**Background**

Spray contractors and large growers treat orchards, terraces and wet fields that a tractor can't enter. They need an agricultural spraying drone that one operator can drive to the field, refill many times a day and wash in the yard. It is sold through farm-machinery dealers, who also repair it.

**Goals**

- Carry 40 litres (40 kg) of spray liquid. Weigh 52 kg ready to fly with an empty tank.
- Stay up for 5 minutes with a full load.
- Spray up to 20 L/min. The operator can change the droplet size in flight.
- Land under control, fully loaded, after any one motor fails.
- Pack down by hand, without tools, to 1,250 x 1,000 x 1,000 mm. Nothing that moves for packing may come loose in flight.
- Report the remaining liquid to within 1 litre.
- Let the tank come out for rinsing without tools.
- See obstacles ahead and behind, and hold height over a crop, by day and night.
- Let a dealer change a damaged blade with hand tools.

**Constraints**

- 30,000 a year.
- It takes the buyer's existing flight battery: 52.2 V, 30 Ah, 12.1 kg, 260 x 128 mm in plan and 320 mm high. The battery drops in from above and plugs in at one long side.
- The structure holds 2.5 times the full weight in flight and 3 times on landing, on rough ground.
- It works among pesticides, fertiliser, dust and rain, from 0 to 40 °C, and is hosed down daily.
- It is a middle-priced professional machine: cost matters, but less than days lost.
- The maker has its own moulding, casting, machining, sheet-metal, tube and electronics shops. It buys motors, sensors, composites, fasteners, rubber and finishing from regular suppliers.

---

## What the full weight asks

The target is 52 + 40 = 92 kg at take-off. My pieces add up to about 58 kg with the battery, and wires and hoses to about 3.5 kg, so I size everything for 101.5 kg.

- Hover: 101.5 x 9.81 / 4 = 249 N at each corner.
- Flight at 2.5 g: about 625 N at each corner.
- Landing at 3 g on four feet: about 865 N on each front foot and 630 N on each rear one, since the centre of mass lies nearer the front feet.

## Eight rotors in four places

| Question | Choice | Alternative | Why it loses |
|---|---|---|---|
| Rotors | Four coaxial pairs, 1,374 mm | Four single rotors | One failed motor leaves a corner without lift |
| | | Eight side by side, same diameter | Ring radius 687 / sin 22.5° = 1,795 mm; the arms outgrow the 1,250 mm bay |
| Packing | Arms swing alongside the body | Arms fold down | They are up to 744 mm long, with hinges 497 and 622 mm above ground |
| Droplets | Spinning discs | Pressure nozzles | Droplet size follows pressure, so the range needs nozzle changes |
| Liquid gauge | Tank stands on load cells | Floats | Sloshing and the tank's shape spoil the reading |

The two hinge rows stand 125 mm apart in height. The pins also lean, so the front arms sink as they fold and the rear arms rise. The four arms then lie in two layers. This is why the side beams slope 12° toward the nose.

The tank sits just ahead of the rotor centre and the battery behind it, so they nearly balance when full.

## Lift, and one motor lost

One corner's ideal hover power is 249^1.5 / √(2 x 1.2 x 1.48 m²) = 2.1 kW. At 60% overall efficiency the machine draws 4 x 2.1 / 0.6 = 14 kW, or 268 A. The battery lasts 30 x 60 / 268 = 6.7 minutes, or 5.4 on 80% of its charge.

Each rotor sits directly on a 100 x 33 mm outrunner, rated 12 N m and 19 N m at peak. Hover needs about 1.5 kW at each shaft, which stays within 12 N m above 1,200 rpm. With its partner dead, a rotor needs about 3 kW. That stays within 19 N m above 1,500 rpm, and the motor's no-load speed is 48 x 52.2 = 2,500 rpm.

Two 25 x 37 x 7 mm sealed bearings, 56 mm apart, carry each shaft. Their bore leaves room for a 21 mm hole through the shaft. A fixed 19 mm stem passes through the lower one and carries the spray head, its hose and its cable.

The blades are glass-filled nylon, a stock moulding material, and stay about 6 mm thick over much of their span for stiffness. Carbon-filled nylon would allow a thinner blade.

## An arm that folds but can't open

- **Tube:** carbon fibre, 50 x 45 mm, with a section modulus of 4,220 mm³. At the end of the root fitting, 625 N x 0.6 m gives 375 N m and 89 MPa. What it can take depends on the lay-up, which the supplier must state. An aluminium tube of this size would add about 1 kg over four arms.
- **Hinge:** 625 N x 0.744 m = 465 N m. The pin takes this as a couple on two bushes 74 mm apart, 6.3 kN each. On 10 x 6 mm that is 105 MPa. The front arms' stop adds up to 1.0 kN, which makes 122 MPa; a steel-backed composite bush takes about 250 MPa at rest. The pin bends at 7.3 kN x 8.4 mm / 98 mm³ = 625 MPa, and class 12.9 yields at 1,080 MPa.
- **Latch:** a sprung hook catches a pin 82 mm from the hinge line. An unbalanced 19 N m motor reaction loads it with 230 N. On the rear arms the thrust leans 4° from the pin, which adds up to 625 N x 0.736 m x sin 4° / 0.082 m = 390 N; on the front arms the lean presses the arm against its stop instead. The hook is undercut by 2°, so load draws it in. A locked stop screw removes the play, and a plastic tongue blocks the lever until a thumb bends it aside.

## Liquid from tank to droplet

The blow-moulded tank hangs between the beams and falls to a keel, with a pump on either side. The magnet-driven pumps have no shaft seal to leak. At 10,000 rpm the vane tips run at 22.4 m/s, so half ρu² is 2.5 bar. The losses on the way to the discs are still to be measured.

Each 76 mm disc takes 5 L/min. Bringing 0.083 kg/s to rim speed needs 0.083 x 1,047 x 0.038² = 0.13 N m, and its motor is rated 0.15 N m. Disc speed sets the droplet size. The discs hang below the lower rotors.

Three 50 kg cells carry the tank. A side cell takes about 36% of 45 kg, or 49 kg on a 3 g landing. That is the edge of its range, so a foot under its free end lands on the frame before an overload can bend it. Two ball lock pins hold the tank down.

## Frame and feet

Two cast tubs, each closed by a plate, hold the hinges and electronics. Two extruded beams join them. Each side stands on one bent 28 x 2 mm tube, and cross tubes tie the two sides together. The front foot's 865 N acts about 81 mm from the leg at the bend above the foot: 70 N m on 992 mm³, or 71 MPa. If rough ground leaves two feet to carry it all, that doubles to 142 MPa, or 153 MPa with the push along the leg, still below the alloy's yield of 170 MPa. Sideways loads aren't in this sum and have to be worked out.

## Making 30,000 a year

| Pieces | Material | Process | What it asks of the shape |
|---|---|---|---|
| Tubs, hinge parts, motor mounts, bells, controller cases | Aluminium A380 | Die casting; seats machined | Draft, ribs, stock on seats |
| Beams, cross tubes | Aluminium 6063-T6 | Extruded, sawn, drilled | Constant section |
| Landing hoops | Aluminium 6063-T6 | Tube bending, then ageing to T6 | One bend radius, one plane |
| Frame plates; busbars | Aluminium 5052-H32; copper | Stamping | Flat blanks, one bend in the busbar |
| Motor shafts; stems | Stainless 303; aluminium 7075-T6 | Turning | Tube stock |
| Blades, pods, spray arms, battery tray | PA6-GF30 | Injection moulding | Draft, cored bosses |
| Pump housings, cups and impellers; atomizer shells and discs | PBT-GF30 | Injection moulding | Bores cored, then finished |
| Nose, tail, radomes | ASA | Injection moulding | Even walls |
| Tank | HDPE | Blow moulding | Rounded edges |
| Gaskets, pads | Foam, FKM, silicone | Die cutting | Flat |

Bought parts include stator and magnet sets, the small motors, arm tubes, bearings, radars, cameras, load cells, valves and fasteners.

## Wires and hoses through the hinges

Two busbars feed a power board, with an 80 A fuse for each speed controller. The flight controller has its own fused feed. Each arm's wires and 8 mm hose cross the hinge through a grommet, and the slack lies in the tube. Hose and atomizer cable need 8 + 4.5 = 12.5 mm side by side in the stem's 14 mm bore.

## Building and servicing it

Tubs and beams come first, then landing gear, load cells, shoulders and power board. The arms are built on the bench with their motors and controllers, then pinned on. Nose and tail close over the looms. Battery tray and tank drop in from above, and pods, blades and spray heads follow.

For rinsing, two pins, two hoses and three plugs free the tank with its pumps. A blade slides out sideways once its clamp's two blade bolts are out and its two clamp screws are slackened.

## Verdicts

| Target | Verdict |
|---|---|
| 40 L, 40 kg | Load carried in the sizing; volume to be tested by filling |
| 52 kg empty | Missed: about 61.5 kg |
| 5 minutes | 5.4 on paper for the rotors alone, but only 1,440 / 289 = 5.0, with no margin, while spray system and electronics draw their full 21 A, at an assumed 60% efficiency; the weight must fall, and the time is to be tested |
| 20 L/min, variable droplets | Disc torque suffices on paper for the liquid alone, with little to spare for air and bearing drag, still to be worked out; torque and flow to be tested |
| Landing on seven motors | Within peak torque on paper if 249 N takes over 1,500 rpm; that speed must be worked out and checked against a sagging battery; to be tested |
| Packed size | Met: about 1,130 x 920 x 910 mm |
| Secure in flight | Undercut hook and safety tongue; the blades' pull on their pivots to be worked out; vibration to be tested |
| Liquid within 1 L | To be tested, with hoses fitted |
| Tank out without tools | Met, with the hose nuts tightened by hand |
| Obstacles, height, night | Two radars, two stereo pairs, lamps; to be tested |
| Blade change | Met: four screws |
| 2.5 g and 3 g | Hinge pin and bushes met, and legs under upright load, at the stresses above; arm tube and sideways load on the legs not shown; castings and joints to be tested |
| Chemicals, dust, washing, 0 to 40 °C | To be tested |
| Existing battery | Bay 261 x 129 mm at its foot, open above; plug and centring ribs are assumed, so the buyer must supply the pack's drawing |
| 30,000 a year | Volume processes chosen; capacity, as for 480,000 blades, to be worked out |
| Price | Not costed |

The extra 9.5 kg is the main weakness, and it costs flight time. It is a fifth of all that isn't battery, so before release the blades must go to thinner carbon-filled nylon and the castings to thinner walls, at a higher price and with the 2.5 g and 3 g sums done again. All the blades together weigh only about 16 x 172 cm³ x 1.36 g/cm³ = 3.7 kg, and the castings can hardly spare the rest, so the buyer must also say whether a machine heavier than 52 kg will do. Blade flutter is still to be tested. The motors are open to air and water, and rely on drains, varnish and bearing seals. The battery's button is the only power switch on the machine, so in flight the pilot stops the motors by radio. On the ground a hand must pass the blades to reach that button, so before release the motors need an independent stop that no single fault can trip in flight, and a lock-out that the operator can set from clear of the blades before refilling. Both needs are missed. The flight controller sends the speed controllers both their CAN commands and their reserve pulses, so the stop must act beyond it: whether in the speed controllers or on the battery's supply, which peaks at 620 A, has still to be worked out, and so has the place from which the lock-out is set. None of these changes is in the model yet: it still has the glass-filled blades and the thicker casting walls, and it lacks both the independent stop and the lock-out.

design.py (build123d, millimetres) builds the pieces and their assembly, and ends with product, the parts list, where each made piece names the folder of its shop programs. Part 1 of 5:

FILE: design.py
"""Coaxial crop-spraying drone, 40 litres: four folding arms, eight rotors, four spinning-disc atomizers. The nose points to -y."""

import functools
import math
from collections import namedtuple

from build123d import *


X, Y, Z = Vector(1, 0, 0), Vector(0, 1, 0), Vector(0, 0, 1)
SIDES = (1, -1)
PITCH = {2.5: 0.45, 3: 0.5, 4: 0.7, 5: 0.8, 6: 1, 8: 1.25, 12: 1.75}
FINE_PITCH, SHAFT_PITCH = 1, 1.5
DRAFT, MOULD_DRAFT = 1.5, 1
TAPPING_D, PILOT_D, TAPPING_CLEAR = 3.5, 2.8, 3.9

# Arms, right-hand side: the middle of the hinge's stop face, the middle of the pod, and their rolls about the tube
ROOT_AT = {"front": (225, -318, 497), "rear": (222, 270, 622)}
POD_AT = {"front": (850, -722, 485), "rear": (815, 705, 603)}
POD_ROLL = {"front": 10, "rear": 6}
HINGE_ROLL = {"front": -7, "rear": 10}
POD_CANT = 3
FOLD = {"front": 118, "rear": 125}  # about 900 wide when folded
TUBE_D, TUBE_BORE, TUBE_SEAT_D = 50, 45, 50.15
SLEEVE_D, SLEEVE_THROAT, SLEEVE_RIB, ROOT_RIB = 58, 45, 32, 31.5
LEAD_IN, LEAD_IN_ANGLE = 0.8, 20

# Hinge: x along the arm from the stop face, z along the pins, the arm folds toward +y
PIN_Y, PIN_D, BUSH_D, BUSH_FLANGE = 40, 10, 12, 1
LUG_R, LUG_FACE, LUG_PLAY, CHEEK_INSIDE = 12, 32.9, 0.1, 26
JAW_R, JAW_FACE, JAW_OUTSIDE, PIN_L = 14, LUG_FACE + LUG_PLAY + BUSH_FLANGE, 41.5, 80
STOP_WALL = (-34, -29)
STOP_Y, STOP_SEAT, STOP_HEAD = -28, -9, 4
CHANNEL_L, ROOT_FLOOR, ROOT_L, ROOT_SCREW_X = 50, 6.8, 145, 125
SHOULDER_L, SHOULDER_BASE, SHOULDER_WING, WINDOW_D = 30, 8, 5, 35
SHOULDER_SCREWS = [(y, side * z) for y, z in ((-18, 23), (30, 24.5)) for side in SIDES]
SHOULDER_DOWELS, DOWEL_D, DOWEL_L, PRESS_FIT = [(6, side * 28) for side in SIDES], 5, 14, 0.02
LATCH_PIVOT, LATCH_CATCH, LATCH_PIN_D, LATCH_PIN_L = (39, -42), (-11, -42), 6, 35
LATCH_W, LATCH_UNDER, LATCH_BACK, LATCH_TAIL, LATCH_OPEN = 24, -47.5, -53, 157.3, 9
LATCH_UNDERCUT, LATCH_BITE, LATCH_EAR = 2, 4.5, 19
SAFETY_X, SAFETY_L, SAFETY_D, SAFETY_SCREW_R = 158.5, 24, 56, 32.5
TONGUE_T, TONGUE_W, TONGUE_TIP, TONGUE_LEDGE, TONGUE_BEND = 1.6, 12, -58, 3, 8
SPRING_X, SPRING_D, SPRING_WIRE, SPRING_SEAT, SPRING_L, SPRING_FREE = 72, 13, 1.4, -30.5, 18.5, 27
LOCK_SENSOR_Y, LOOM_D, GROMMET_L = -47, 20, 8

# Pod: x along the arm, z along the rotor shafts, from its middle
MOUNT_X, MOUNT_Y, MOUNT_H = 53, 44, 36
MOUNT_TUBE_END, MOUNT_SLEEVE_END, MOUNT_SCREW_X = -75, -178, -144
FOOT_SCREWS = [(x, y) for x in (-46, 46) for y in (-37, 37)]
FOOT_T, SPIGOT_D, SPIGOT_H = 5, 46, 2
POD_R, POD_WAIST, POD_MOUTH_R, POD_H, POD_WALL = 81, 30, 58, 68, 2
POD_RIDGE, POD_COLLAR = 90, (-88, 62, 40)
POD_SCREWS, POD_FIN_T = [(-58, 49), (-58, -49)], 4
STEM_D, STEM_BORE, STEM_THREAD, STEM_TOP, STEM_END = 19, 14, 18, -24, -162
STEM_NUT_Z, STEM_NUT_SEAT, STEM_FLANGE_D, STEM_FLANGE_T, STEM_PILOT_D, STEM_PILOT_Z = -28.5, 26, 25, 2.5, 17.98, -30
STEM_GROOVE_Z, STEM_GROOVE_W, STEM_GROOVE_D = -156, 3, 17.4

# Motor and propeller, in the pod's frame
STATOR_D, STATOR_H, STATOR_BORE, STATOR_Z, SLOTS, POLES, AIR_GAP = 100, 33, 44, 70, 36, 42, 0.4
STATOR_TOP = STATOR_Z + STATOR_H
STATOR_VENTS, STATOR_VENT_D, STATOR_VENT_R = 12, 11, 29.5
BEARING_BORE, BEARING_D, BEARING_W = 25, 37, 7  # 6805-2RS C3
BEARING_SEAT_D, JOURNAL_D = BEARING_D - 0.025, BEARING_BORE - 0.01  # the outer rings stay tight in a hot hub; the inner rings are clamped
BEARING_Z = (40, STATOR_TOP - BEARING_W)
CARRIER_BORE, SPACER = 34.5, (28, 25.5, BEARING_Z[1] - BEARING_Z[0] - BEARING_W)
SHAFT_BORE, SHAFT_FLANGE_D, SHAFT_FOOT, SHAFT_TOP = 21, 28.5, 37.5, 133
SHAFT_SLOT_W, SHAFT_SLOT_H, SHAFT_NUT_H = 6, 3.5, 9
RELIEF_D, RELIEF_Z, RELIEF_W = 23, 116, 2.5
RING_D, RING_BORE, RING_Z, RING_TOP = 110, 106, 69, 108.5
LIP_D, LIP_Z, LIP_T, BELL_TOP, BELL_T, BELL_FLAT_R, PAD_TOP = 134, 114, 2.2, 119, 3, 34, 122
FAN_VANES, FAN_VANE_T, FAN_R, FAN_FOOT_W, BELL_DRAIN_D, BELL_DRAIN_R = 18, 2.2, 58, 5, 3, 44
PIVOT_R, PIVOT_SLEEVE_D, WASHER_D, WASHER_T = 42, 12, 28, 0.5
DISC_SPRING_H = 1  # fitted, 1.6 when free
BLADE_ROOT_D, BLADE_ROOT_T, BLADE_FOLD = 32, 14, 115
BLADE_Z = PAD_TOP + WASHER_T + BLADE_ROOT_T / 2
CLAMP_Z, CLAMP_T, CLAMP_BORE, CLAMP_SCREW_Y = PAD_TOP + 2 * WASHER_T + BLADE_ROOT_T + DISC_SPRING_H, 6, 23, 27
CLAMP_RING_D, CLAMP_RING_BORE = 45.5, 40
HUB_CAP_D, HUB_CAP_H = 44, 7
# Blade sections: distance from the pivot, leading edge ahead of the pivot line, chord, thickness, thickness at the edges, pitch angle
BLADE_ROWS = [(2, 14, 28, 13.2, 12, 0), (20, 14.5, 28.5, 13.2, 10, 3), (62, 19, 46, 10.3, 2.6, 17), (115, 28, 73, 6.6, 1, 20), (168, 33, 85, 6.3, 1, 18), (221, 33, 85, 6.3, 1, 16),
              (274, 32, 82, 6.2, 1, 14), (327, 31, 77, 6.2, 1, 12.5), (380, 30, 72, 6.2, 1, 11), (433, 28, 66, 6.1, 1, 10), (486, 26, 60, 5.7, 1, 9), (539, 24, 54, 4.8, 1, 8),
              (592, 22, 48, 3.6, 1, 7.5), (645, 20, 42, 2.5, 1, 7)]
AEROFOIL = [(0, 0), (0.035, 0.66), (0.12, 0.95), (0.29, 1), (0.53, 0.72), (0.8, 0.22), (1, 0)]  # shares of the chord and of the thickness
# Flutes that core out the root from below, from one end of the floor to the other
FLUTE_W, FLUTE_FLOOR, EYE_FLUTE_R = 3, 2.9, 11
BLADE_FLUTES = [((7.5, 8.2, FLUTE_FLOOR), (118, 18.5, 7.2)), ((12, 0, FLUTE_FLOOR), (122, 11, 4.4)), ((7.5, -8.4, FLUTE_FLOOR), (116, 1.8, 0.8)), ((22, -11.8, -1.4), (92, -8.4, -1.8))]
STOW_SPLAY = {"front": (-6.5, 7), "rear": (1, 31)}  # how far stowed blades point away from the body while the arm folds: upper, lower
STOW_FOLD, STOW_TUCK = 91.5, 28  # the rear lower blades are tucked in by this much once their arm is folded
ROTOR_POSE = {"front right": (4, -1), "front left": (-18, -14), "rear right": (0, -2), "rear left": (10, -2)}
BLADE_POSE = {"front right": (-4, 3), "front left": (-3, 9), "rear right": (2, 4), "rear left": (-3, 0)}

# Speed controller: x along the arm, z away from the tube
ESC_AT, ESC_L, ESC_W, ESC_H, ESC_WALL, ESC_LID = (-138, 30), 96, 60, 25, 2.5, 2
ESC_FINS, ESC_FIN_PITCH, ESC_FIN_T, ESC_FIN_H, ESC_FLUTES = 15, 6.5, 2.2, 8, (17, 27, 37)
ESC_BOARD, ESC_BOARD_Z, BOARD_T = (88, 52), 16.4, 1.6
ESC_SCREWS = [(x, y) for x in (-32.5, 32.5) for y in (-22, 22)]
ESC_LENS_L, ESC_LENS_W, ESC_LAMP_PITCH = 13, 52, 9
ESC_PIN_X, ESC_PIN_PITCH, ESC_PIN_HOLE, ESC_NOTCH = 39.8, 9.6, 3.6, 47
ESC_PINS = {net: (k - 2) * ESC_PIN_PITCH for k, net in enumerate(("U", "V", "W", "GND", "VBAT"))}
HEADER_L, HEADER_W, HEADER_TOP, HEADER_PLUG, LUG_T = 14, 52, 19, (-8, 8.5), 1.2

# Lances: outline in the pod's xz plane, place of the disc, screws
LANCE_OUTLINE = {"front": [(17, -176), (17, -214), (-86, -270), (-110, -270), (-110, -212), (-70, -176)],
                 "rear": [(19, -180), (19, -218), (-48, -356), (-108, -356), (-19, -180)]}
DISC_AT = {"front": (-88, -303), "rear": (-70, -385)}
LANCE_SCREWS = {"front": [(5, -203), (-98, -218)], "rear": [(9, -210), (-35, -309)]}
NECK_SCREWS, NECK_EAR_D = [(side * 15.5, -156) for side in SIDES], 7.6
LANCE_HALF, LANCE_WALL, LANCE_TOP, LANCE_NECK_D, LANCE_GAP = 20, 2, -148, 28, 0.4
# Atomizer: z from the underside of the disc
DISC_D, DISC_HUB, DISC_VANES = 76, 7, 18
HEAD_D, HEAD_FOOT, HEAD_FLANGE_Z, HEAD_TOP, HEAD_FLANGE_D = 52, 10, 55, 57, 56
LANCE_COLLAR_D = HEAD_FLANGE_D + 0.4 + 2 * LANCE_WALL
FEED_X, FEED_BORE, FEED_TOP, FEED_THREAD_L, HOSE_NUT_D = 20.5, 4, 72, 6, 12
SPIN_MOTOR_D, SPIN_MOTOR_Z, SPIN_MOTOR_L, SPIN_SHAFT_D, SPIN_SCREW_Y = 28, 16, 50, 5, 9.5

# Centre frame: two cast tubs, each closed by a plate, and two beams that slope down toward the nose
TUB_TOP = {"front": 542, "rear": 667}
TUB_INNER_Y, TUB_OUTER_Y = {"front": -250, "rear": 208}, {"front": -365, "rear": 350}
TUB_LIP, TUB_WALL, TUB_DRAFT, TUB_R, PLATE_T = 10, 2.5, 2, 7, 1.5
PAD_T, PAD_SIDES = 9, {"front": (-31, 39), "rear": (-31, 60)}  # toward the beams
POST_DEPTH, POST_SIDES = 19, {"front": (29, -29), "rear": (20, -29)}
PLATE_SCREWS = {"front": [(208, -246), (90, -369)], "rear": [(208, 204), (60, 354)]}
SHELL_SCREWS = {"front": [(130, -246), (140, -369)], "rear": [(100, 220), (100, 354)]}
BEAM_PORTS = [(-16, 8, 24), (-19, -16, 16)]  # across, up, diameter
HOSE_PORT, LOOM_PORT, TAIL_PORT, FLOOR_PORT, PORT_BORE = (140, 488), (114, 466), (146, 562), (-75, 42), 20
DRAIN_Y, DRAIN_D = {"front": -305, "rear": 262}, 22
BEAM_AT, BEAM_SLOPE, BEAM_LEAN = (190, -21, 528), 12, 0.6
BEAM_L, BEAM_W, BEAM_H, BEAM_WALL, BEAM_BEAD = 456, 30, 60, 2, (13, 10)
EAR_SCREWS, EAR_T, EAR_L = [(y, z) for y in (142, 216) for z in (-25, 25)], 5, 104
BEAD_X = -6.5
TRAY_SCREW_Y, CLIP_Y = (112, 165), -179
CLIP_SCREWS = [(CLIP_Y - 8 * up, 25 * up) for up in SIDES]
CELL_SCREW_PITCH, CELL_REACH, CELL_H, CELL_BUTTON, BUTTON_D, FRONT_CELL_Y = 14, 46, 34, 11, 18, -226
SEAT_D, SEAT_H, SEAT_FLOOR, SEAT_PLAY, SEAT_PIN_D, SEAT_PIN_Z = 26, 15, 2.5, 0.5, 4, 7

# Landing gear: corners of the hoop's centre line (y, height along its leaning plane)
LEG_D, LEG_WALL, LEG_BEND_R, LEG_FOOT_X, LEG_LEAN = 28, 2, 56, 230, 6
HOOP = [(-331, 420), (-357, 112), (-300, -33), (-135, 98), (215, 98), (385, -32), (442, 108), (285, 548)]
SOCKET_FLANGE, SOCKET_L, SOCKET_BOLT_Z = 6, 50, 32
SOCKET_SCREWS = [(-32, -13), (-32, 13), (-72, 0)]
CROSS_D, CROSS_WALL, CROSS_Z, CROSS_GAP = 20, 1.5, 268, 18
TEE_H, TEE_REACH, TEE_WALL, TEE_SLIT = 60, 60, 3, 3
TEE_WEB = [(-10, -29), (-24, -29), (-44, -11), (-44, 11), (-28, 27), (-15, 27)]
TEE_SCREWS = [(-19, -22, 6.5), (-23.5, 20, 6.5), (-50, 0, 14)]  # toward the leg, up, height of the boss

# Tank
TANK_WALL, TANK_R, TANK_BLEND = 3, 12, 3
TANK_NOSE, TANK_BACK, TANK_HALF, TANK_LEDGE, TANK_TOP, TANK_CREST = -246, 62, 216, 600, 768, 30
BELLY_FRONT, BELLY_HALF, BELLY_FLOOR, KEEL_HALF, SUMP_Y, SUMP_Z = -210, 155, 287, 45, 15, 205
TANK_DRAIN_Y, TANK_DRAIN_D, DRAIN_BOSS_D, DRAIN_BOSS_H = 34, 16, 26, 9
NECK_AT, NECK_D, NECK_FOOT, NECK_TOP, NECK_PITCH, NECK_THREAD_L = (135, -50), 104, 770, 796, 12, 15
THREAD_R, THREAD_DEPTH, THREAD_PLAY, CAP_PLAY = 2.8, 1.6, 0.3, 0.6
THREAD_PATH_R = NECK_D / 2 + THREAD_R - THREAD_DEPTH
CAP_D, CAP_SKIRT, CAP_SEAL_T, CAP_WALL, KNOB_D, KNOB_H = 122, 22, 2, 2.5, 66, 18
VENT_FLAP, FLAP_HUB, FLAP_HUB_D = (36, 6.3, 1), 0.8, 6.5
HANDLE_Y, HANDLE_L, HANDLE_W, HANDLE_H, HANDLE_BAR, HANDLE_WALL = -30, 150, 26, 42, 15, 3

# Pump: z away from the side of the tank's keel, y toward the tail
PUMP_AT, PORT_D, FLOAT_Z, FLOAT_PORT = (10, 248), 25, 272, 22
GASKET_T, VOLUTE_R, VOLUTE_WALL, VOLUTE_TOP = 2, 25, 4, 22
OUTLET_X, OUTLET_Z, OUTLET_L, OUTLET_D, UNION_L, UNION_THREAD_L, UNION_NUT_D = 12, 13, 33, 17, 22, 6, 19
PUMP_SCREWS = [(x, y) for x in (-30, 30) for y in (-15, 15)]
PUMP_FEET = [(-12, 33), (4, -35)]
CUP_FLANGE, CAN_R, CAN_TOP = 3, 14.5, 46
SPINDLE_D, SPINDLE_L, SPINDLE_TOP, THRUST_Z = 4, 41, 44.5, 9
THRUST_RING, PUMP_BUSH_D, BALANCE_D, BALANCE_R = (10, 4.05, 2), 7, 2.5, 10
LANTERN_TOP, PUMP_MOTOR_D, PUMP_MOTOR_L, PUMP_MOTOR_SCREW = 61, 42, 45, 12.5
INNER_MAGNET = (24, 12, 14, 25)  # outside, bore, length, z

# Battery bay and what hangs under it
BATTERY, BATTERY_Y, BATTERY_Z = (260, 128, 320), 137, 425
TRAY_WALL, TRAY_FLANGE, TRAY_RIB = 2.5, 3.5, 4
METER_Y, METER, METER_SCREW_X, VALVE_L = 100, (130, 40, 34), 40, 44
POWER_BOARD, POWER_BOARD_AT = (110, 116), (0, 283, 600)
POWER_SCREWS = [(x, y) for x in (-20, 20) for y in (-53, 53)]
STRIP_X, STRIP_W, STRIP_H, STRIP_PITCH, STRIP_WAYS = 45, 14, 10, 12, 8
STRIP_PINS = [(k - (STRIP_WAYS - 1) / 2) * STRIP_PITCH for k in range(STRIP_WAYS)]
BAR_X, BAR_W, BAR_T, BAR_FOOT, BAR_H, BAR_BOLT_Z, BAR_HOLE = 19, 16, 3, 75, 38, 29, 7
PLUG_Y, PLUG_FOOT, PLUG_TOP, PLUG_BODY, PLUG_BLADE, PLUG_PLAY, PLUG_FLANGE_T = 243, 620, 700, (71, 25), (62, 14, 22), 1.2, 6
PLUG_SCREWS = [(62, 220), (62, 233)]
SOCKET_GASKET, SOCKET_GASKET_T, SOCKET_GASKET_GAP = (84, 36), 3, 2

# Nose and tail
SHELL_WALL, SHELL_R = 2.2, 8
NOSE_SEAM, NOSE_FLOOR, NOSE_TIP, NOSE_RAKE = TUB_TOP["front"] + PLATE_T, 425, -492, 15
NOSE_SCREW, NOSE_PORTS, NOSE_PORT_D = (146, 40), [(126, 18), (126, -16)], 28
SEAL_T, SEAL_GAP, SEAL_W, LINER_T = 1.5, 1, 6, 1  # the shells' gaskets, free and squeezed
BULKHEAD, BULKHEAD_T = [(176, -366), (153, -366), (146, -355)], 1.4
CABLE_SEAL_X, CABLE_SEAL_H = (104, -104, -70), 8
RADAR_Y, RADAR_Z, RADAR_D, RADAR_BAND, RADOME_H, RADAR_SCREW_R = -392, 588, 120, 26, 130, 40
LENS_X, LENS_D, STEREO_BAR, STEREO_SCREW_X = 66, 14, (150, 16, 16), 45
UPPER_STEREO_AT, LOWER_STEREO_AT, GIMBAL_AT, GIMBAL_DROP = (0, -452, 570), (0, -449, NOSE_FLOOR - 8), (0, -420, NOSE_FLOOR), (-18, -52)
COVER_DEPTH, LAMP_AT, LAMP_SIZE, LAMP_PITCH, COVER_SCREW = 22, (112, -14), (60, 28), 30, (139, -48)
COVER_HINGE, COVER_OPEN, COVER_PIN, KNUCKLE_R = (104, -129, -4), 112, (3, 12), 3.8
AERIAL_AT = (112, -432)
GIMBAL_SCREW_X, CHEEK_AT = 30, (-392, 462)
MAIN_BOARD, MAIN_BOARD_Z, STANDOFF_L = (216, 92), 484, 35
MAIN_SCREWS = [(x, y) for x in (-78, 0, 78) for y in (-41, 41)]
MODULE, MODULE_X, MODULE_SCREWS = (58, 68, 28), (62, 0, -62), [(-25, 0), (25, 0)]
RADIO_JACKS, JACK_HOLE, JACK_H = {"link2": (42.5, -27), "link1": (55.5, -27), "rtk2": (68.5, -27), "rtk1": (81.5, -27)}, 10, 8
TAIL_SEAM, TAIL_TOP, RTK_AT, RTK_D, RTK_Z, RTK_H = TUB_TOP["rear"] + PLATE_T, 700, (150, 262), 44, 712, 32
TAIL_COVER, TAIL_COVER_Z, TAIL_COVER_SCREW_X = (226, 72, 45), 620, 98
REAR_RADAR_D, REAR_RADAR_DROP, REAR_RADAR_X, REAR_RADOME_H, REAR_BAND, REAR_CAN_D, REAR_SCREW_R = 104, 68, 76, 118, 18, 70, 44
RING_T, STAY_T = 8, 6
RADOME_PIN, RADOME_PIN_L = 5, 4
TIE_MOUNT, TIE_MOUNT_H = 12.5, 3.6
BEAM_TIES = {"hose fore": (-7, -110, -1), "hose aft": (-7, 10, -1), "fore": (-22, -70, -1), "mid": (-22, 5, -1), "aft": (-22, 80, -1),
             "cell fore": (-14, -170, 1), "cell aft": (-14, -90, 1)}  # across, along, on top or under


# ---------------------------------------------------------------- features

Drilled = namedtuple("Drilled", "at way d depth kind", defaults=["through"])  # kind: through, ream, tap (through), blind tap, pocket


def tan(degrees):
    return math.tan(math.radians(degrees))


def polar(r, count, start=0):
    return [(r * math.cos(a := math.radians(start + 360 * k / count)), r * math.sin(a)) for k in range(count)]


def both(points):
    """Each point and its mirror image in x."""
    return [(side * p[0], *p[1:]) for p in points for side in SIDES]


def spot(frame, *point):
    return (frame * Pos(*point)).position


def aim(frame, way):
    return spot(frame, Vector(way)) - frame.position


def rod(at, way, d, length, draft=0):
    """A cylinder, or with draft a cone that narrows along its way."""
    base = Plane(Vector(at), z_dir=Vector(way))
    return Solid.make_cone(d / 2, d / 2 - length * tan(draft), length, base) if draft else Solid.make_cylinder(d / 2, length, base)


def block(x, y, z):
    return Solid.make_box(abs(x[1] - x[0]), abs(y[1] - y[0]), abs(z[1] - z[0]), Plane((min(x), min(y), min(z))))


def join(*solids):
    add(list(solids))


def cut(*solids):
    add(list(solids), mode=Mode.SUBTRACT)


def outline(points, plane=Plane.XY, radius=0):
    """A polygon on a plane; a third number rounds that corner, radius rounds the others."""
    turn = sum(a[0] * b[1] - a[1] * b[0] for a, b in zip(points, [*points[1:], points[0]]))
    with BuildSketch(plane) as sketch:
        Polygon(*[p[:2] for p in points[::1 if turn > 0 else -1]], align=None)
        for p in points:
            if r := p[2] if len(p) > 2 else radius:
                fillet(sketch.vertices().sort_by_distance(p[:2])[0], r)
    return sketch.sketch


def oblong(w, h, at=(0, 0)):
    return [(at[0] + i * w / 2, at[1] + j * h / 2) for i, j in ((-1, -1), (1, -1), (1, 1), (-1, 1))]


def rounded(points, radius):
    return [(x, y, radius) for x, y in points]


def symmetric(right):
    """A whole outline from its right half."""
    return [*right, *[(-p[0], *p[1:]) for p in reversed(right)]]


def span(u, v):
    return [(u[0], v[0]), (u[1], v[0]), (u[1], v[1]), (u[0], v[1])]


def pad(points, plane, height, draft=0, radius=0, mode=Mode.ADD, both_ways=False):
    return extrude(outline(points, plane, radius), height, taper=draft, both=both_ways, mode=mode)


def pocket(points, plane, depth, draft=0, radius=0, both_ways=False):
    return pad(points, plane, depth, draft, radius, Mode.SUBTRACT, both_ways)


def turned(profile, at=(0, 0), mode=Mode.ADD):
    """Revolves (radius, z) corners about an upright axis."""
    return revolve(outline(profile, Plane((*at, 0), X, -Y)), Axis((*at, 0), Z), mode=mode)


def level(z):
    return Plane.XY.offset(z)


def tap_drill(hole):
    """Diameter and full depth of the drill that goes before a tap."""
    return hole.d - PITCH[hole.d], full_depth(hole) + 2 * PITCH[hole.d]


def full_depth(hole):
    """A tap runs two pitches past a through hole."""
    return hole.depth + (2 * PITCH[hole.d] if hole.kind == "tap" else 0)


def pilot(at, way, depth, d=PILOT_D):
    """A cored hole for a tapping screw."""
    return rod(at, way, d + 0.1, depth, 0.55)


def lead_in(at, way, d):
    """The cast cone at the mouth of a seat that is bored afterwards."""
    return rod(at, way, d + 2 * LEAD_IN, 2 * LEAD_IN / tan(LEAD_IN_ANGLE), LEAD_IN_ANGLE)


def drill(holes):
    tools = []
    for hole in holes:
        at, way, lead = Vector(hole.at), Vector(hole.way).normalized(), hole.d / 4
        tools.append(rod(at - way * lead, way, hole.d, full_depth(hole) + lead))
        if hole.kind in ("tap", "blind tap", "pocket"):
            d, depth = (hole.d, hole.depth) if hole.kind == "pocket" else tap_drill(hole)
            tools[-1] = tools[-1].fuse(rod(at, way, d, depth), Solid.make_cone(d / 2, 0, 0.3 * d, Plane(at + way * depth, z_dir=way)))
    cut(*tools)


def facet(a, b, c):
    """The facet through three corners, which run anticlockwise as seen from outside."""
    return a, (Vector(b) - Vector(a)).cross(Vector(c) - Vector(a))


def faceted(facets, radius=0, inset=0, mirrored=True):
    """The convex body behind facets (point, outward normal) and their mirror images in x, with rounded edges; inset gives the room inside a wall."""
    solid = block((-1500, 1500), (-1500, 1500), (-1500, 1500))
    for point, normal in facets:
        point, normal = Vector(point), Vector(normal).normalized()
        for side in SIDES if mirrored and abs(normal.X) > 1e-9 else (1,):
            p, n = Vector(side * point.X, point.Y, point.Z), Vector(side * normal.X, normal.Y, normal.Z)
            solid = solid.split(Plane(p - n * (radius or inset), z_dir=n), Keep.BOTTOM)
    return solid.offset_3d([], radius - inset, kind=Kind.ARC) if radius else solid


def above(z):
    return block((-900, 900), (-900, 900), (z, z + 700))


def below(z):
    return block((-900, 900), (-900, 900), (z - 700, z))


def mirrored(part, plane):
    with BuildPart() as other:
        mirror(part, plane)
    return other.part


# ---------------------------------------------------------------- places

Arm = namedtuple("Arm", "name row side hand length hinge mount pod")
Rotor = namedtuple("Rotor", "name arm up sense stator frame")
FLIP = Rot(180, 0, 0)


def lay_arm(row, side):
    root, tip = (Vector(side * x, y, z) for x, y, z in (ROOT_AT[row], POD_AT[row]))
    way, length = (tip - root).normalized(), (tip - root).length
    hand = side if row == "front" else -side
    base = Plane(root, way, Z - way * way.Z).location
    mount = base * Pos(length, 0, 0) * Rot(hand * POD_ROLL[row], 0, 0)
    hinge = base * Rot(hand * HINGE_ROLL[row] + (180 if hand < 0 else 0), 0, 0)
    return Arm(f"{row} {'right' if side > 0 else 'left'}", row, side, hand, length, hinge, mount, mount * Rot(0, -POD_CANT, 0))


def lay_rotor(arm, up):
    """sense is 1 where the rotor turns anticlockwise as seen from above."""
    stator = arm.pod if up > 0 else arm.pod * FLIP
    return Rotor(f"{arm.name} {'upper' if up > 0 else 'lower'}", arm, up, -up * arm.hand, stator, stator * Rot(0, 0, up * ROTOR_POSE[arm.name][up < 0]))


def lay_beam(side):
    """x outward from the beam's outer face, y along it toward the tail; the left beam is the right one rolled over."""
    out, along = Vector(side, 0, tan(BEAM_LEAN)).normalized(), Vector(-side * tan(BEAM_LEAN) * tan(BEAM_SLOPE), 1, tan(BEAM_SLOPE))
    return Plane((side * BEAM_AT[0], *BEAM_AT[1:]), out, out.cross(along)).location


def folded(angle):
    return Pos(0, PIN_Y, 0) * Rot(0, 0, angle) * Pos(0, -PIN_Y, 0)


def on_ear(side, y, z, lift=0):
    """A place on the drafted outer face of a beam's ear, with z outward."""
    rise = spot(BEAMS[1], 0, y, z).Z - spot(BEAMS[1], 0, math.copysign(BEAM_L / 2, y), 0).Z
    return BEAMS[side] * Pos(EAR_T + 2 * tan(BEAM_LEAN) * rise + lift, y, side * z) * Rot(0, 90, 0)


def lay_clip(arm):
    """x outward from the front ear, y up, z along the folded arm."""
    out, along = Vector(arm.side, 0, -tan(BEAM_LEAN)).normalized(), aim(arm.hinge * folded(FOLD["front"]), X) * -arm.side
    return Plane(on_ear(arm.side, CLIP_Y, 0).position, out, along - out * along.dot(out)).location


def hoop_line():
    with BuildLine() as line:
        FilletPolyline(*HOOP, radius=LEG_BEND_R)
    return line.wire()


def lay_hoop(side):
    lowest = hoop_line().bounding_box().min.Y
    return Plane((side * LEG_FOOT_X, 0, LEG_D / 2), Y, (1, 0, side * tan(LEG_LEAN))).location * Pos(0, -lowest, 0)


def leg(row, side):
    """The top of a leg, and its way down."""
    top, knee = (spot(HOOPS[side], *p) for p in (HOOP[:2] if row == "front" else HOOP[:-3:-1]))
    return top, (knee - top).normalized()


def lay_socket(row, side):
    top, down = leg(row, side)
    return Plane(top - down * SOCKET_FLANGE, aim(HOOPS[side], Z) * side, down).location


def lay_tee(row, side):
    """x along the cross tube toward the leg, y up in the plane of both."""
    top, down = leg(row, side)
    return Plane(top + down * ((CROSS_Z - top.Z) / down.Z), X * side, down.cross(X * side)).location


def lay_wall(row, z):
    """On a tub's outer wall: y up, z outward."""
    out = -1 if row == "front" else 1
    return Plane((0, TUB_OUTER_Y[row] - out * (TUB_TOP[row] - z) * tan(TUB_DRAFT), z), X * -out, (0, out, -tan(TUB_DRAFT))).location


ROWS = ("front", "rear")
ARMS = [lay_arm(row, side) for row in ROWS for side in SIDES]
RIGHT_ARM = {arm.row: arm for arm in ARMS if arm.side > 0}
ROTORS = [lay_rotor(arm, up) for arm in ARMS for up in SIDES]
PIVOTS = [(rotor, rotor.frame * Rot(0, 0, angle) * Pos(PIVOT_R, 0, 0)) for rotor in ROTORS for angle in (0, 180)]
LAGS = [side * rotor.up * BLADE_POSE[rotor.arm.name][rotor.up < 0] for rotor in ROTORS for side in SIDES]
ESC_SEATS = [Rot(roll, 0, 0) * Pos(*ESC_AT, 0) * Rot(-90, 0, 0) for roll in (0, 180)]
ESCS = [arm.mount * seat for arm in ARMS for seat in ESC_SEATS]
SAFETIES = [arm.hinge * Pos(SAFETY_X, 0, 0) * Rot(0, 90 * arm.hand, 0) for arm in ARMS]
HEADS = [arm.pod * Pos(DISC_AT[arm.row][0], 0, DISC_AT[arm.row][1]) for arm in ARMS]
BEAMS = {side: lay_beam(side) for side in SIDES}
BEAM_TOPS = {side: BEAMS[side] * Pos(BEAD_X, 0, side * BEAM_H / 2) * Rot(0, 0 if side > 0 else 180, 0) for side in SIDES}
HOOPS = {side: lay_hoop(side) for side in SIDES}
SOCKETS = {(row, side): lay_socket(row, side) for row in ROWS for side in SIDES}
TEES = {(row, side): lay_tee(row, side) for row in ROWS for side in SIDES}
CROSS_HALF = TEES["front", 1].position.X
CROSSES = [TEES[row, 1] * Pos(-CROSS_HALF, 0, 0) for row in ROWS]
# The side load cells lie where the sloping beams bring their buttons up to the tank's ledge
SIDE_CELL_Y = (TANK_LEDGE - SEAT_FLOOR - CELL_BUTTON - spot(BEAM_TOPS[1], 0, CELL_REACH, CELL_H - CELL_BUTTON).Z) / aim(BEAMS[1], Y).Z
CELLS = [*(BEAM_TOPS[side] * Pos(0, SIDE_CELL_Y, 0) for side in SIDES), Pos(-CELL_REACH, FRONT_CELL_Y, TUB_TOP["front"]) * Rot(0, 0, -90)]
BUTTONS = [Pos(spot(cell, 0, CELL_REACH, CELL_H - CELL_BUTTON)) for cell in CELLS]
ARM_CLIPS = [lay_clip(arm) for arm in ARMS[:2]]
TANK_REAR = Plane((0, TANK_BACK, 0), -X, Y).location
PUMPS = [Plane((side * KEEL_HALF, *PUMP_AT), Z * -side, X * side).location for side in SIDES]
FLOAT_AT, TANK_DRAIN = TANK_REAR * Pos(0, FLOAT_Z, 0), Pos(0, TANK_DRAIN_Y, SUMP_Z) * FLIP
TRAY_UNDER = BATTERY_Z - TRAY_RIB - TRAY_WALL
METER_AT = Pos(0, METER_Y, TRAY_UNDER)
VALVES = [METER_AT * Pos(side * METER[0] / 2, 0, -METER[2] / 2 - 2) * Rot(0, 90 - 90 * side, 0) for side in SIDES]
POWER_FACE = Pos(POWER_BOARD_AT) * Pos(0, 0, BOARD_T)
STRIPS = [POWER_FACE * Pos(side * STRIP_X, 0, 0) for side in SIDES]
BARS = [Pos(side * BAR_X, PLUG_Y + PLUG_BODY[1] / 2, POWER_FACE.position.Z) for side in SIDES]
NOSE_WALL = lay_wall("front", MAIN_BOARD_Z)
MAIN_BOARD_AT = NOSE_WALL * Pos(0, 0, SHELL_WALL + STANDOFF_L)
TAIL_WALL = lay_wall("rear", TAIL_COVER_Z)
COVER_AT = Plane((0, NOSE_TIP, NOSE_SEAM), X, (0, -1, -tan(NOSE_RAKE))).location
COVER_HINGES = [COVER_AT * Pos(at) * Rot(0, 90, 0) for at in both([COVER_HINGE])]
CAP_AT = Pos(*NECK_AT, NECK_TOP + CAP_SEAL_T)
# Grommets, from the middle of their wall, z inward
LOOM_GROMMETS = [*((row, Pos(x, TUB_INNER_Y[row] + out * ((TUB_TOP[row] - z) * tan(TUB_DRAFT) + TUB_WALL / 2), z) * Rot(-90 * out, 0, 0))
                   for row, out, places in (("front", -1, both([LOOM_PORT, HOSE_PORT])), ("rear", 1, [TAIL_PORT])) for x, z in places),
                 *(("rear", SOCKETS["rear", side] * Pos(FLOOR_PORT[0], side * FLOOR_PORT[1], -TUB_WALL / 2) * FLIP) for side in SIDES)]
# Cable tie mounts: y along the loom, z away from the face that they stick to
TIE_MOUNTS = {**{(name, side): BEAMS[side] * Pos(x, y, side * up * BEAM_H / 2) * Rot(0, 90 - 90 * side * up, 0) for side in SIDES
                 for name, (x, y, up) in BEAM_TIES.items()},
              **{("tray", side): Pos(side * 40, BATTERY_Y + 30, TRAY_UNDER) * Rot(0, 0, -90) * Rot(0, 180, 0) for side in SIDES}}
REAR_RADAR_AT = Plane((REAR_RADAR_X, CROSSES[1].position.Y, CROSS_Z - REAR_RADAR_DROP), -Y, -X).location


# ---------------------------------------------------------------- hinge and latch

SHOULDER_HOLES = [Drilled((0, PIN_Y, JAW_OUTSIDE), -Z, BUSH_D, 2 * JAW_OUTSIDE, "ream"),
                  Drilled((*LATCH_CATCH, LATCH_EAR), -Z, LATCH_PIN_D - PRESS_FIT, 2 * LATCH_EAR, "ream"),
                  Drilled((-SHOULDER_L, LOCK_SENSOR_Y, 0), X, 6, SHOULDER_WING + 1, "tap"),
                  Drilled((STOP_SEAT, STOP_Y, 0), -X, 6, 13.5, "blind tap"),
                  *(Drilled((-SHOULDER_L, y, z), X, DOWEL_D + 0.05, SHOULDER_BASE + 0.5, "ream") for y, z in SHOULDER_DOWELS),
                  *(Drilled((-SHOULDER_L, y, z), X, 8.5, SHOULDER_BASE + 1) for y, z in SHOULDER_SCREWS)]
JAW_MILLED_FROM, PIN_SEAT_D = -13.5, 20
LUG_FLANK = [(5, PIN_Y + LUG_R + 0.3), (44, 29)]
ROOT_HOLES = [Drilled((0, PIN_Y, LUG_FACE), -Z, PIN_D, 2 * LUG_FACE, "ream"),
              *(Drilled((ROOT_SCREW_X, 0, side * ROOT_RIB), Z * -side, 5, 8, "tap") for side in SIDES),
              Drilled((*LATCH_PIVOT, LATCH_EAR), -Z, LATCH_PIN_D - PRESS_FIT, 2 * LATCH_EAR, "ream"),
              Drilled((SPRING_X, SPRING_SEAT - 1.5, 0), Y, SPRING_D + 0.5, 1.5, "pocket")]
LATCH_HOLES = [Drilled((*LATCH_PIVOT, LATCH_W / 2), -Z, LATCH_PIN_D + 0.1, LATCH_W, "ream"),
               Drilled((SPRING_X, LATCH_UNDER, 0), -Y, SPRING_D + 0.5, LATCH_UNDER - SPRING_SEAT + SPRING_L, "pocket")]


def lug_plates(points, inner, outer, parting):
    """Two plates of one outline, above and below z = 0, that thin out both ways from the parting at that x."""
    with BuildPart() as plates:
        pad(points, level(inner), outer - inner)
        pad(span((-90, 90), (inner, outer)), Plane.YZ.offset(parting), 60, DRAFT, mode=Mode.INTERSECT, both_ways=True)
        mirror(about=Plane.XY)
    return plates.solids()


@functools.cache
def shoulder_casting():
    back, (wall_out, wall_in), (catch_x, catch_y), side = -SHOULDER_L, STOP_WALL, LATCH_CATCH, PIN_Y + JAW_R
    base, (near, far) = Plane.YZ.offset(back), (spot(folded(FOLD["rear"]), *p) for p in LUG_FLANK)
    with BuildPart() as heel:
        pad(span((side - 3.5, side + 1.2), (-JAW_FACE, JAW_FACE)), base, SHOULDER_L, DRAFT)
        split(bisect_by=Plane(near, z_dir=Z.cross(far - near)))
    with BuildPart() as shoulder:
        pad(span((wall_out, side), (-JAW_OUTSIDE, JAW_OUTSIDE)), base, SHOULDER_BASE, DRAFT)
        pad([(wall_out + 1, -JAW_OUTSIDE), (wall_out + 1, JAW_OUTSIDE), (LOCK_SENSOR_Y - 7, 19), (LOCK_SENSOR_Y - 7, -19)], base, SHOULDER_WING, DRAFT)
        pad(span((wall_out, wall_in + 0.5), (-JAW_OUTSIDE, JAW_OUTSIDE)), base, SHOULDER_L + STOP_SEAT, DRAFT)
        pad(span((wall_out + 1, STOP_Y + 7), (-7, 7)), base, SHOULDER_L + STOP_SEAT, DRAFT, radius=3)
        jaw = [(back, wall_in - 1), (0, wall_in - 1), (0, PIN_Y - 26), (JAW_R, PIN_Y - 10, 8), (JAW_R, side, JAW_R - 0.5), (back, side + 1.2)]
        join(*lug_plates(jaw, JAW_FACE - 1.25, JAW_OUTSIDE, back), heel.part)
        ear = [(back, wall_in), (catch_x + 8, wall_in), (catch_x + 8, catch_y - 7, 7), (back, catch_y - 8)]
        join(*lug_plates(ear, LATCH_W / 2 + 0.3, LATCH_EAR, back))
        cut(rod((back + SHOULDER_BASE, 0, 0), -X, WINDOW_D + 2, SHOULDER_BASE, 12), rod((STOP_SEAT, STOP_Y, 0), -X, 4.5, 15, DRAFT))
        pocket(span((27, side - 7), (-16, 16)), base.offset(SHOULDER_BASE), -SHOULDER_BASE, 3, radius=7)
    return shoulder.part


def make_shoulder():
    """The fixed half of an arm hinge: two jaws, a screw that stops the open arm and is set until the latch has no play, a heel that stops the folded one, and the latch's catch."""
    with BuildPart() as shoulder:
        add(shoulder_casting())
        cut(block((JAW_MILLED_FROM, 20), (-18, 60), (-JAW_FACE, JAW_FACE)), *(rod((JAW_MILLED_FROM, -18, side * (JAW_FACE - 8)), X, 16, 35) for side in SIDES))
        cut(*(rod((0, PIN_Y, side * PIN_L / 2), Z * side, PIN_SEAT_D, 5) for side in SIDES))
        drill(SHOULDER_HOLES)
    return shoulder.part


def root_channel():
    """The room between the cheeks, which is narrower between the lugs; a rib in it meets the stop screw."""
    with BuildPart(mode=Mode.PRIVATE) as channel:
        pad(span((STOP_WALL[1], PIN_Y - 22), (-CHEEK_INSIDE - 3, CHEEK_INSIDE + 3)), Plane.YZ, CHANNEL_L - ROOT_FLOOR, DRAFT, radius=5)
        pad(span((0, 90), (1.6 - CHEEK_INSIDE, CHEEK_INSIDE - 1.6)), Plane.YZ.offset(-LUG_R - 1), CHANNEL_L + LUG_R + 1 - ROOT_FLOOR, 0.6)
        pocket(span((STOP_WALL[0], STOP_Y + 4), (-4, 4)), Plane.YZ, CHANNEL_L, -MOULD_DRAFT)
    return channel.part


@functools.cache
def root_casting():
    (wall_out, wall_in), (pivot_x, pivot_y), face = STOP_WALL, LATCH_PIVOT, LUG_FACE + 0.6
    with BuildPart() as root:
        pad(span((wall_out, 32), (-face, face)), Plane.YZ, CHANNEL_L, DRAFT, radius=4)
        lug = [(0, PIN_Y - 22), (44, PIN_Y - 22), LUG_FLANK[1], (*LUG_FLANK[0], 10), (-LUG_R, PIN_Y + LUG_R - 0.3, LUG_R - 1), (-LUG_R, PIN_Y - 9, 8)]
        join(*lug_plates(lug, CHEEK_INSIDE - 5, face, 0))
        cut(root_channel())
        for up in SIDES:
            split(bisect_by=Plane((3 - LUG_R, 0, up * LUG_FACE), z_dir=(tan(LEAD_IN_ANGLE), 0, -up)))
        ear = [(0, wall_out + 3), (CHANNEL_L, wall_out + 3), (pivot_x + 8, pivot_y - 7, 7), (0, pivot_y - 8)]
        join(*lug_plates(ear, LATCH_W / 2 + 0.2, LATCH_EAR, 0))
        join(rod((CHANNEL_L, 0, 0), X, SLEEVE_D, ROOT_L - CHANNEL_L, 0.6), rod((CHANNEL_L, 0, 0), X, SLEEVE_D + 3, 14, 8))
        pad(oblong(13, 2 * ROOT_RIB + 1.35), Plane.YZ.offset(CHANNEL_L), ROOT_SCREW_X + 7 - CHANNEL_L, 0.55, radius=1)
        pad(span((SPRING_SEAT - 2.1, -20), (-9.5, 9.5)), Plane.YZ.offset(CHANNEL_L), SPRING_X + 10 - CHANNEL_L, DRAFT)
        cut(rod((ROOT_L, 0, 0), -X, TUBE_D - 0.4, ROOT_L - CHANNEL_L, 0.6), rod((CHANNEL_L, 0, 0), -X, SLEEVE_THROAT, ROOT_FLOOR, 3), lead_in((ROOT_L, 0, 0), -X, TUBE_SEAT_D))
        cut(rod((CHANNEL_L, -5.7, 0), -X, 36, ROOT_FLOOR, MOULD_DRAFT))
    return root.part


def make_arm_root():
    """The swinging half of the hinge, bonded and screwed to the tube."""
    with BuildPart() as root:
        add(root_casting())
        cut(rod((CHANNEL_L, 0, 0), X, TUBE_SEAT_D, ROOT_L), above(LUG_FACE), below(-LUG_FACE))
        drill(ROOT_HOLES)
    return root.part


@functools.cache
def latch_casting():
    (pivot_x, pivot_y), (catch_x, catch_y) = LATCH_PIVOT, LATCH_CATCH
    bite, slant, heel = catch_x - LATCH_PIN_D / 2 / math.cos(math.radians(LATCH_UNDERCUT)), tan(LATCH_UNDERCUT), STOP_WALL[0] - 1.5
    with BuildPart() as latch:
        pad([(bite - (catch_y - LATCH_UNDER) * slant, LATCH_UNDER, 1.5), (bite + LATCH_BITE * slant, catch_y + LATCH_BITE, 0.8), (bite - 3, catch_y + LATCH_BITE), (bite - 10, LATCH_UNDER),
             (bite - 10, LATCH_BACK + 1.5), (bite - 8.5, LATCH_BACK), (LATCH_TAIL - 20, LATCH_BACK), (LATCH_TAIL, LATCH_UNDER - 3), (LATCH_TAIL, LATCH_UNDER)], Plane.XY, LATCH_W / 2, DRAFT, both_ways=True)
        pad([(pivot_x + 9, LATCH_UNDER - 1), (pivot_x + 6, pivot_y + 6.5, 5), (pivot_x - 6, pivot_y + 6.5, 5), (pivot_x - 9, LATCH_UNDER - 1)], Plane.XY, LATCH_W / 2, DRAFT, both_ways=True)
        pad(span((3, 6), (LATCH_UNDER - 1, heel)), Plane.XY, 6, DRAFT, both_ways=True)
        cores = [(*LATCH_PIVOT, LATCH_PIN_D - 1.6), *((pivot_x + side * 5.5, LATCH_BACK + 4.5, 3.2) for side in SIDES)]
        cut(*(rod((x, y, 0), way, d, LATCH_W / 2, -2) for x, y, d in cores for way in (Z, -Z)))
    return latch.part


def make_latch_lever():
    """A sprung hook, undercut so that a load draws it further in; pressing the tail lifts it. While the arm is folded it rests on its heel."""
    with BuildPart() as latch:
        add(latch_casting())
        drill(LATCH_HOLES)
    return latch.part


SAFETY_EAR = 5.5
SAFETY_HOLES = [Drilled((SAFETY_SCREW_R, -SAFETY_EAR, 0), Y, 3.4, 2 * SAFETY_EAR)]


@functools.cache
def safety_moulding():
    half, face, ledge = SAFETY_L / 2, TONGUE_T / 2, LATCH_UNDER + 0.4
    flank = [(-TUBE_D / 2 - 1, face), (ledge + 9, face), (ledge, TONGUE_LEDGE), (ledge, face), (TONGUE_TIP, face)]
    with BuildPart() as collar:
        join(*(rod((0, 0, 0), way, SAFETY_D, half, MOULD_DRAFT) for way in (Z, -Z)))
        pad(span((TUBE_D / 2 - 2, SAFETY_SCREW_R + 5), (-SAFETY_EAR, SAFETY_EAR)), Plane.XY, 6, 0.6, radius=1.5, both_ways=True)
        pad([*flank, *[(y, -z) for y, z in reversed(flank)]], Plane.YZ, TONGUE_W / 2, both_ways=True)
        cut(*(rod((0, 0, 0), way, TUBE_D, half, -0.6) for way in (Z, -Z)))
        pocket(span((0, SAFETY_SCREW_R + 8), (-0.8, 0.8)), Plane.XY, half, -MOULD_DRAFT, both_ways=True)
    return collar.part


def make_safety_catch():
    """A collar whose tongue props the latch's tail until a thumb bends it aside. It has a ledge on both faces, for right and left arms."""
    with BuildPart() as collar:
        add(safety_moulding())
        drill(SAFETY_HOLES)
    return collar.part


def make_latch_spring():
    return flat_ring(SPRING_D, SPRING_D - 2 * SPRING_WIRE, SPRING_L)


def arm_tube(row):
    """x from the hinge's stop face. The pod end is drilled for a right and for a left arm."""
    length, twist = RIGHT_ARM[row].length, POD_ROLL[row] - HINGE_ROLL[row]
    with BuildPart() as tube:
        join(rod((CHANNEL_L, 0, 0), X, TUBE_D, length + MOUNT_TUBE_END - CHANNEL_L))
        cut(rod((0, 0, 0), X, TUBE_BORE, length), rod((ROOT_SCREW_X, 0, -TUBE_D), Z, 5.2, 2 * TUBE_D))
        for hand in SIDES:
            cut(Rot(hand * twist, 0, 0) * rod((length + MOUNT_SCREW_X, 0, -TUBE_D), Z, 5.2, 2 * TUBE_D))
    return tube.part


def make_front_arm_tube():
    return arm_tube("front")


def make_rear_arm_tube():
    return arm_tube("rear")


# ---------------------------------------------------------------- pod

CANT = Rot(0, -POD_CANT, 0)
MOUNT_FOOT_HOLES = [Drilled(spot(CANT, x, y, side * MOUNT_H), aim(CANT, Z * -side), 5, 12, "tap") for side in SIDES for x, y in FOOT_SCREWS]
MOUNT_HOLES = [*(Drilled((MOUNT_SCREW_X, 0, side * SLEEVE_RIB), Z * -side, 5, 8, "tap") for side in SIDES),
               *(Drilled(spot(seat, x, y, 0), aim(seat, -Z), 3, 7, "blind tap") for seat in ESC_SEATS for x, y in ESC_SCREWS)]
MOUNT_STOCK = 1


@functools.cache
def mount_cage():
    """Two motor plates joined by a post and by the wall that the sleeve enters, open on both sides for the wires."""
    top = MOUNT_H + MOUNT_STOCK
    quarter = [(MOUNT_X - 3.5, 29.3), (39, 29.3), (35, 32), (17, 32), (13, 28.5)]
    half = [*quarter, *[(-x, z) for x, z in reversed(quarter)]]
    with BuildPart() as cage:
        pad(oblong(2 * MOUNT_X, 2 * top), Plane.XZ, MOUNT_Y, MOULD_DRAFT, radius=2)
        rim = Plane.XZ.offset(MOUNT_Y)
        pocket([*half, *[(x, -z) for x, z in reversed(half)]], rim, -MOUNT_Y, MOULD_DRAFT, radius=2)
        pocket(oblong(30, 49, (MOUNT_X, 0)), rim, 12 - MOUNT_Y, 3)
        pocket(oblong(30, 49, (-MOUNT_X, 0)), rim, SLEEVE_D / 2 + 0.5 - MOUNT_Y, 3)
        for x, z in POD_SCREWS:
            up = math.copysign(1, z)
            pad([(x - 5, up * 18), (x - 5, z + up * 5, 4.5), (x + 4.5, z + up * 5, 4), (x + 4.5, up * 18)], Plane.XZ, POD_FIN_T / 2, 3)
            pad(span((x, -MOUNT_X + 2), (up * 18, up * (MOUNT_H - 1))), Plane.XZ, POD_FIN_T / 2, 3)
        mirror(about=Plane.XZ)
        cut(*(rod((x, -5, z), Y, TAPPING_CLEAR, 10) for x, z in POD_SCREWS))
    return cage.part


@functools.cache
def mount_casting():
    with BuildPart() as mount:
        add(CANT * mount_cage())
        join(rod((MOUNT_SLEEVE_END, 0, 0), X, SLEEVE_D - 2, -MOUNT_SLEEVE_END - MOUNT_X + 2.5))
        pad(oblong(14, 2 * SLEEVE_RIB, (MOUNT_SCREW_X, 0)), Plane.XZ, 6, DRAFT, radius=2, both_ways=True)
        join(*(seat * rod((x, y, -ESC_AT[1]), Z, 10, ESC_AT[1], DRAFT) for seat in ESC_SEATS for x, y in ESC_SCREWS))
        cut(rod((MOUNT_SLEEVE_END, 0, 0), X, TUBE_D - 0.4, MOUNT_TUBE_END - MOUNT_SLEEVE_END, 0.6), rod((MOUNT_TUBE_END, 0, 0), X, TUBE_BORE, 30, DRAFT))
        cut(lead_in((MOUNT_SLEEVE_END, 0, 0), X, TUBE_SEAT_D))
    return mount.part

def make_motor_mount():
    """Carries both motors back to back, canted toward the body, the two controllers and the lance's stem."""
    with BuildPart() as mount:
        add(mount_casting())
        for face in (CANT, CANT * FLIP):
            cut(face * block((-MOUNT_X - 0.2, 60), (-60, 60), (MOUNT_H, MOUNT_H + 5)), face * rod((0, 0, MOUNT_H - SPIGOT_H), Z, SPIGOT_D, SPIGOT_H + 1))
        cut(rod((MOUNT_TUBE_END, 0, 0), -X, TUBE_SEAT_D, 120), CANT * rod((0, 0, -MOUNT_H), Z, STEM_THREAD, 14), CANT * rod((0, 0, STEM_NUT_Z), Z, STEM_NUT_SEAT, 2 * MOUNT_H))
        drill(MOUNT_FOOT_HOLES + MOUNT_HOLES)
    return mount.part


@functools.cache
def pod_body(inset):
    """A barrel with coned ends, a ridge on its outer side and a collar toward the controllers; it runs on past the mouths."""
    slope = (POD_R - POD_MOUTH_R) / (POD_H - POD_WAIST)
    lift, past = inset * math.hypot(1, slope), POD_H + 2 + inset
    half = [(POD_R - inset, POD_WAIST - (lift - inset) / slope, 12 - inset), (POD_R - lift - slope * (past - POD_WAIST), past), (0, past)]
    end, wide, high = POD_COLLAR
    with BuildPart() as pod:
        turned([*half, *[(p[0], -p[1], *p[2:]) for p in reversed(half)]])
        join(faceted([((POD_RIDGE, 0, 0), (1, 0.08, 0)), ((POD_RIDGE, 17, 0), (0.6, 1, 0)), ((40, 0, 0), -X),
                      *(((POD_RIDGE, 0, up * (POD_WAIST - 4)), (1, 0.08, up * 0.84)) for up in SIDES),
                      ((POD_RIDGE, 0, 0), (1, -0.08, 0)), ((POD_RIDGE, -17, 0), (0.6, -1, 0)),
                      *(((POD_RIDGE, 0, up * (POD_WAIST - 4)), (1, -0.08, up * 0.84)) for up in SIDES)], 0, inset, mirrored=False))
        pad([(0, high - inset), (wide - inset, high - 5 - inset, 10 - inset), (wide - inset, 5 - high + inset, 10 - inset), (0, inset - high),
             (inset - wide, 5 - high + inset, 10 - inset), (inset - wide, high - 5 - inset, 10 - inset)], Plane.YZ.offset(end - 2 - inset), 70)
    return pod.part


def pod_half():
    with BuildPart() as half:
        add(pod_body(0))
        cut(pod_body(POD_WALL))
        add(block((POD_COLLAR[0], 120), (0, 120), (-POD_H, POD_H)), mode=Mode.INTERSECT)
    return half.part


def make_pod_front_shell():
    """The half with the screw wells."""
    with BuildPart() as shell:
        add(pod_half())
        join(*(rod((x, POD_FIN_T / 2, z), Y, 10.4, 70, -0.6) & pod_body(POD_WALL / 2) for x, z in POD_SCREWS))
        for x, z in POD_SCREWS:
            cut(rod((x, POD_FIN_T / 2 + 3, z), Y, 7.2, 70, -0.6), rod((x, 0, z), Y, TAPPING_CLEAR, 8))
    return shell.part


def make_pod_back_shell():
    """The half that the screws bite into; its bosses are cored from outside."""
    with BuildPart() as shell:
        add(pod_half())
        join(*(rod((x, POD_FIN_T / 2, z), Y, 8, 70, -0.6) & pod_body(POD_WALL / 2) for x, z in POD_SCREWS))
        for x, z in POD_SCREWS:
            cut(rod((x, 16, z), Y, 4.8, 70, -0.6), pilot((x, 0, z), Y, 14))
    return shell.part


def make_stem():
    """Stands still inside the lower motor's hollow shaft, and carries the lance, its hose and its wires. Its pilot centres it in the mount, and its flange sets it square."""
    r, seat, thread, pilot_r, flange = STEM_D / 2, SPIGOT_H - MOUNT_H, STEM_THREAD / 2, STEM_PILOT_D / 2, STEM_FLANGE_D / 2
    with BuildPart() as stem:
        turned([(STEM_BORE / 2, STEM_TOP), (thread - 0.6, STEM_TOP), (pilot_r, STEM_TOP - 0.6), (pilot_r, seat), (flange, seat), (flange, seat - STEM_FLANGE_T), (r, seat - STEM_FLANGE_T, 0.4),
                (r, STEM_END + 0.5), (r - 0.5, STEM_END), (STEM_BORE / 2, STEM_END)])
        turned(span((STEM_GROOVE_D / 2, r), (STEM_GROOVE_Z, STEM_GROOVE_Z + STEM_GROOVE_W)), mode=Mode.SUBTRACT)
    return stem.part


# ---------------------------------------------------------------- motor and propeller

CARRIER_FOOT = MOUNT_H - SPIGOT_H + 0.2
CARRIER_SHOULDER_D = 47
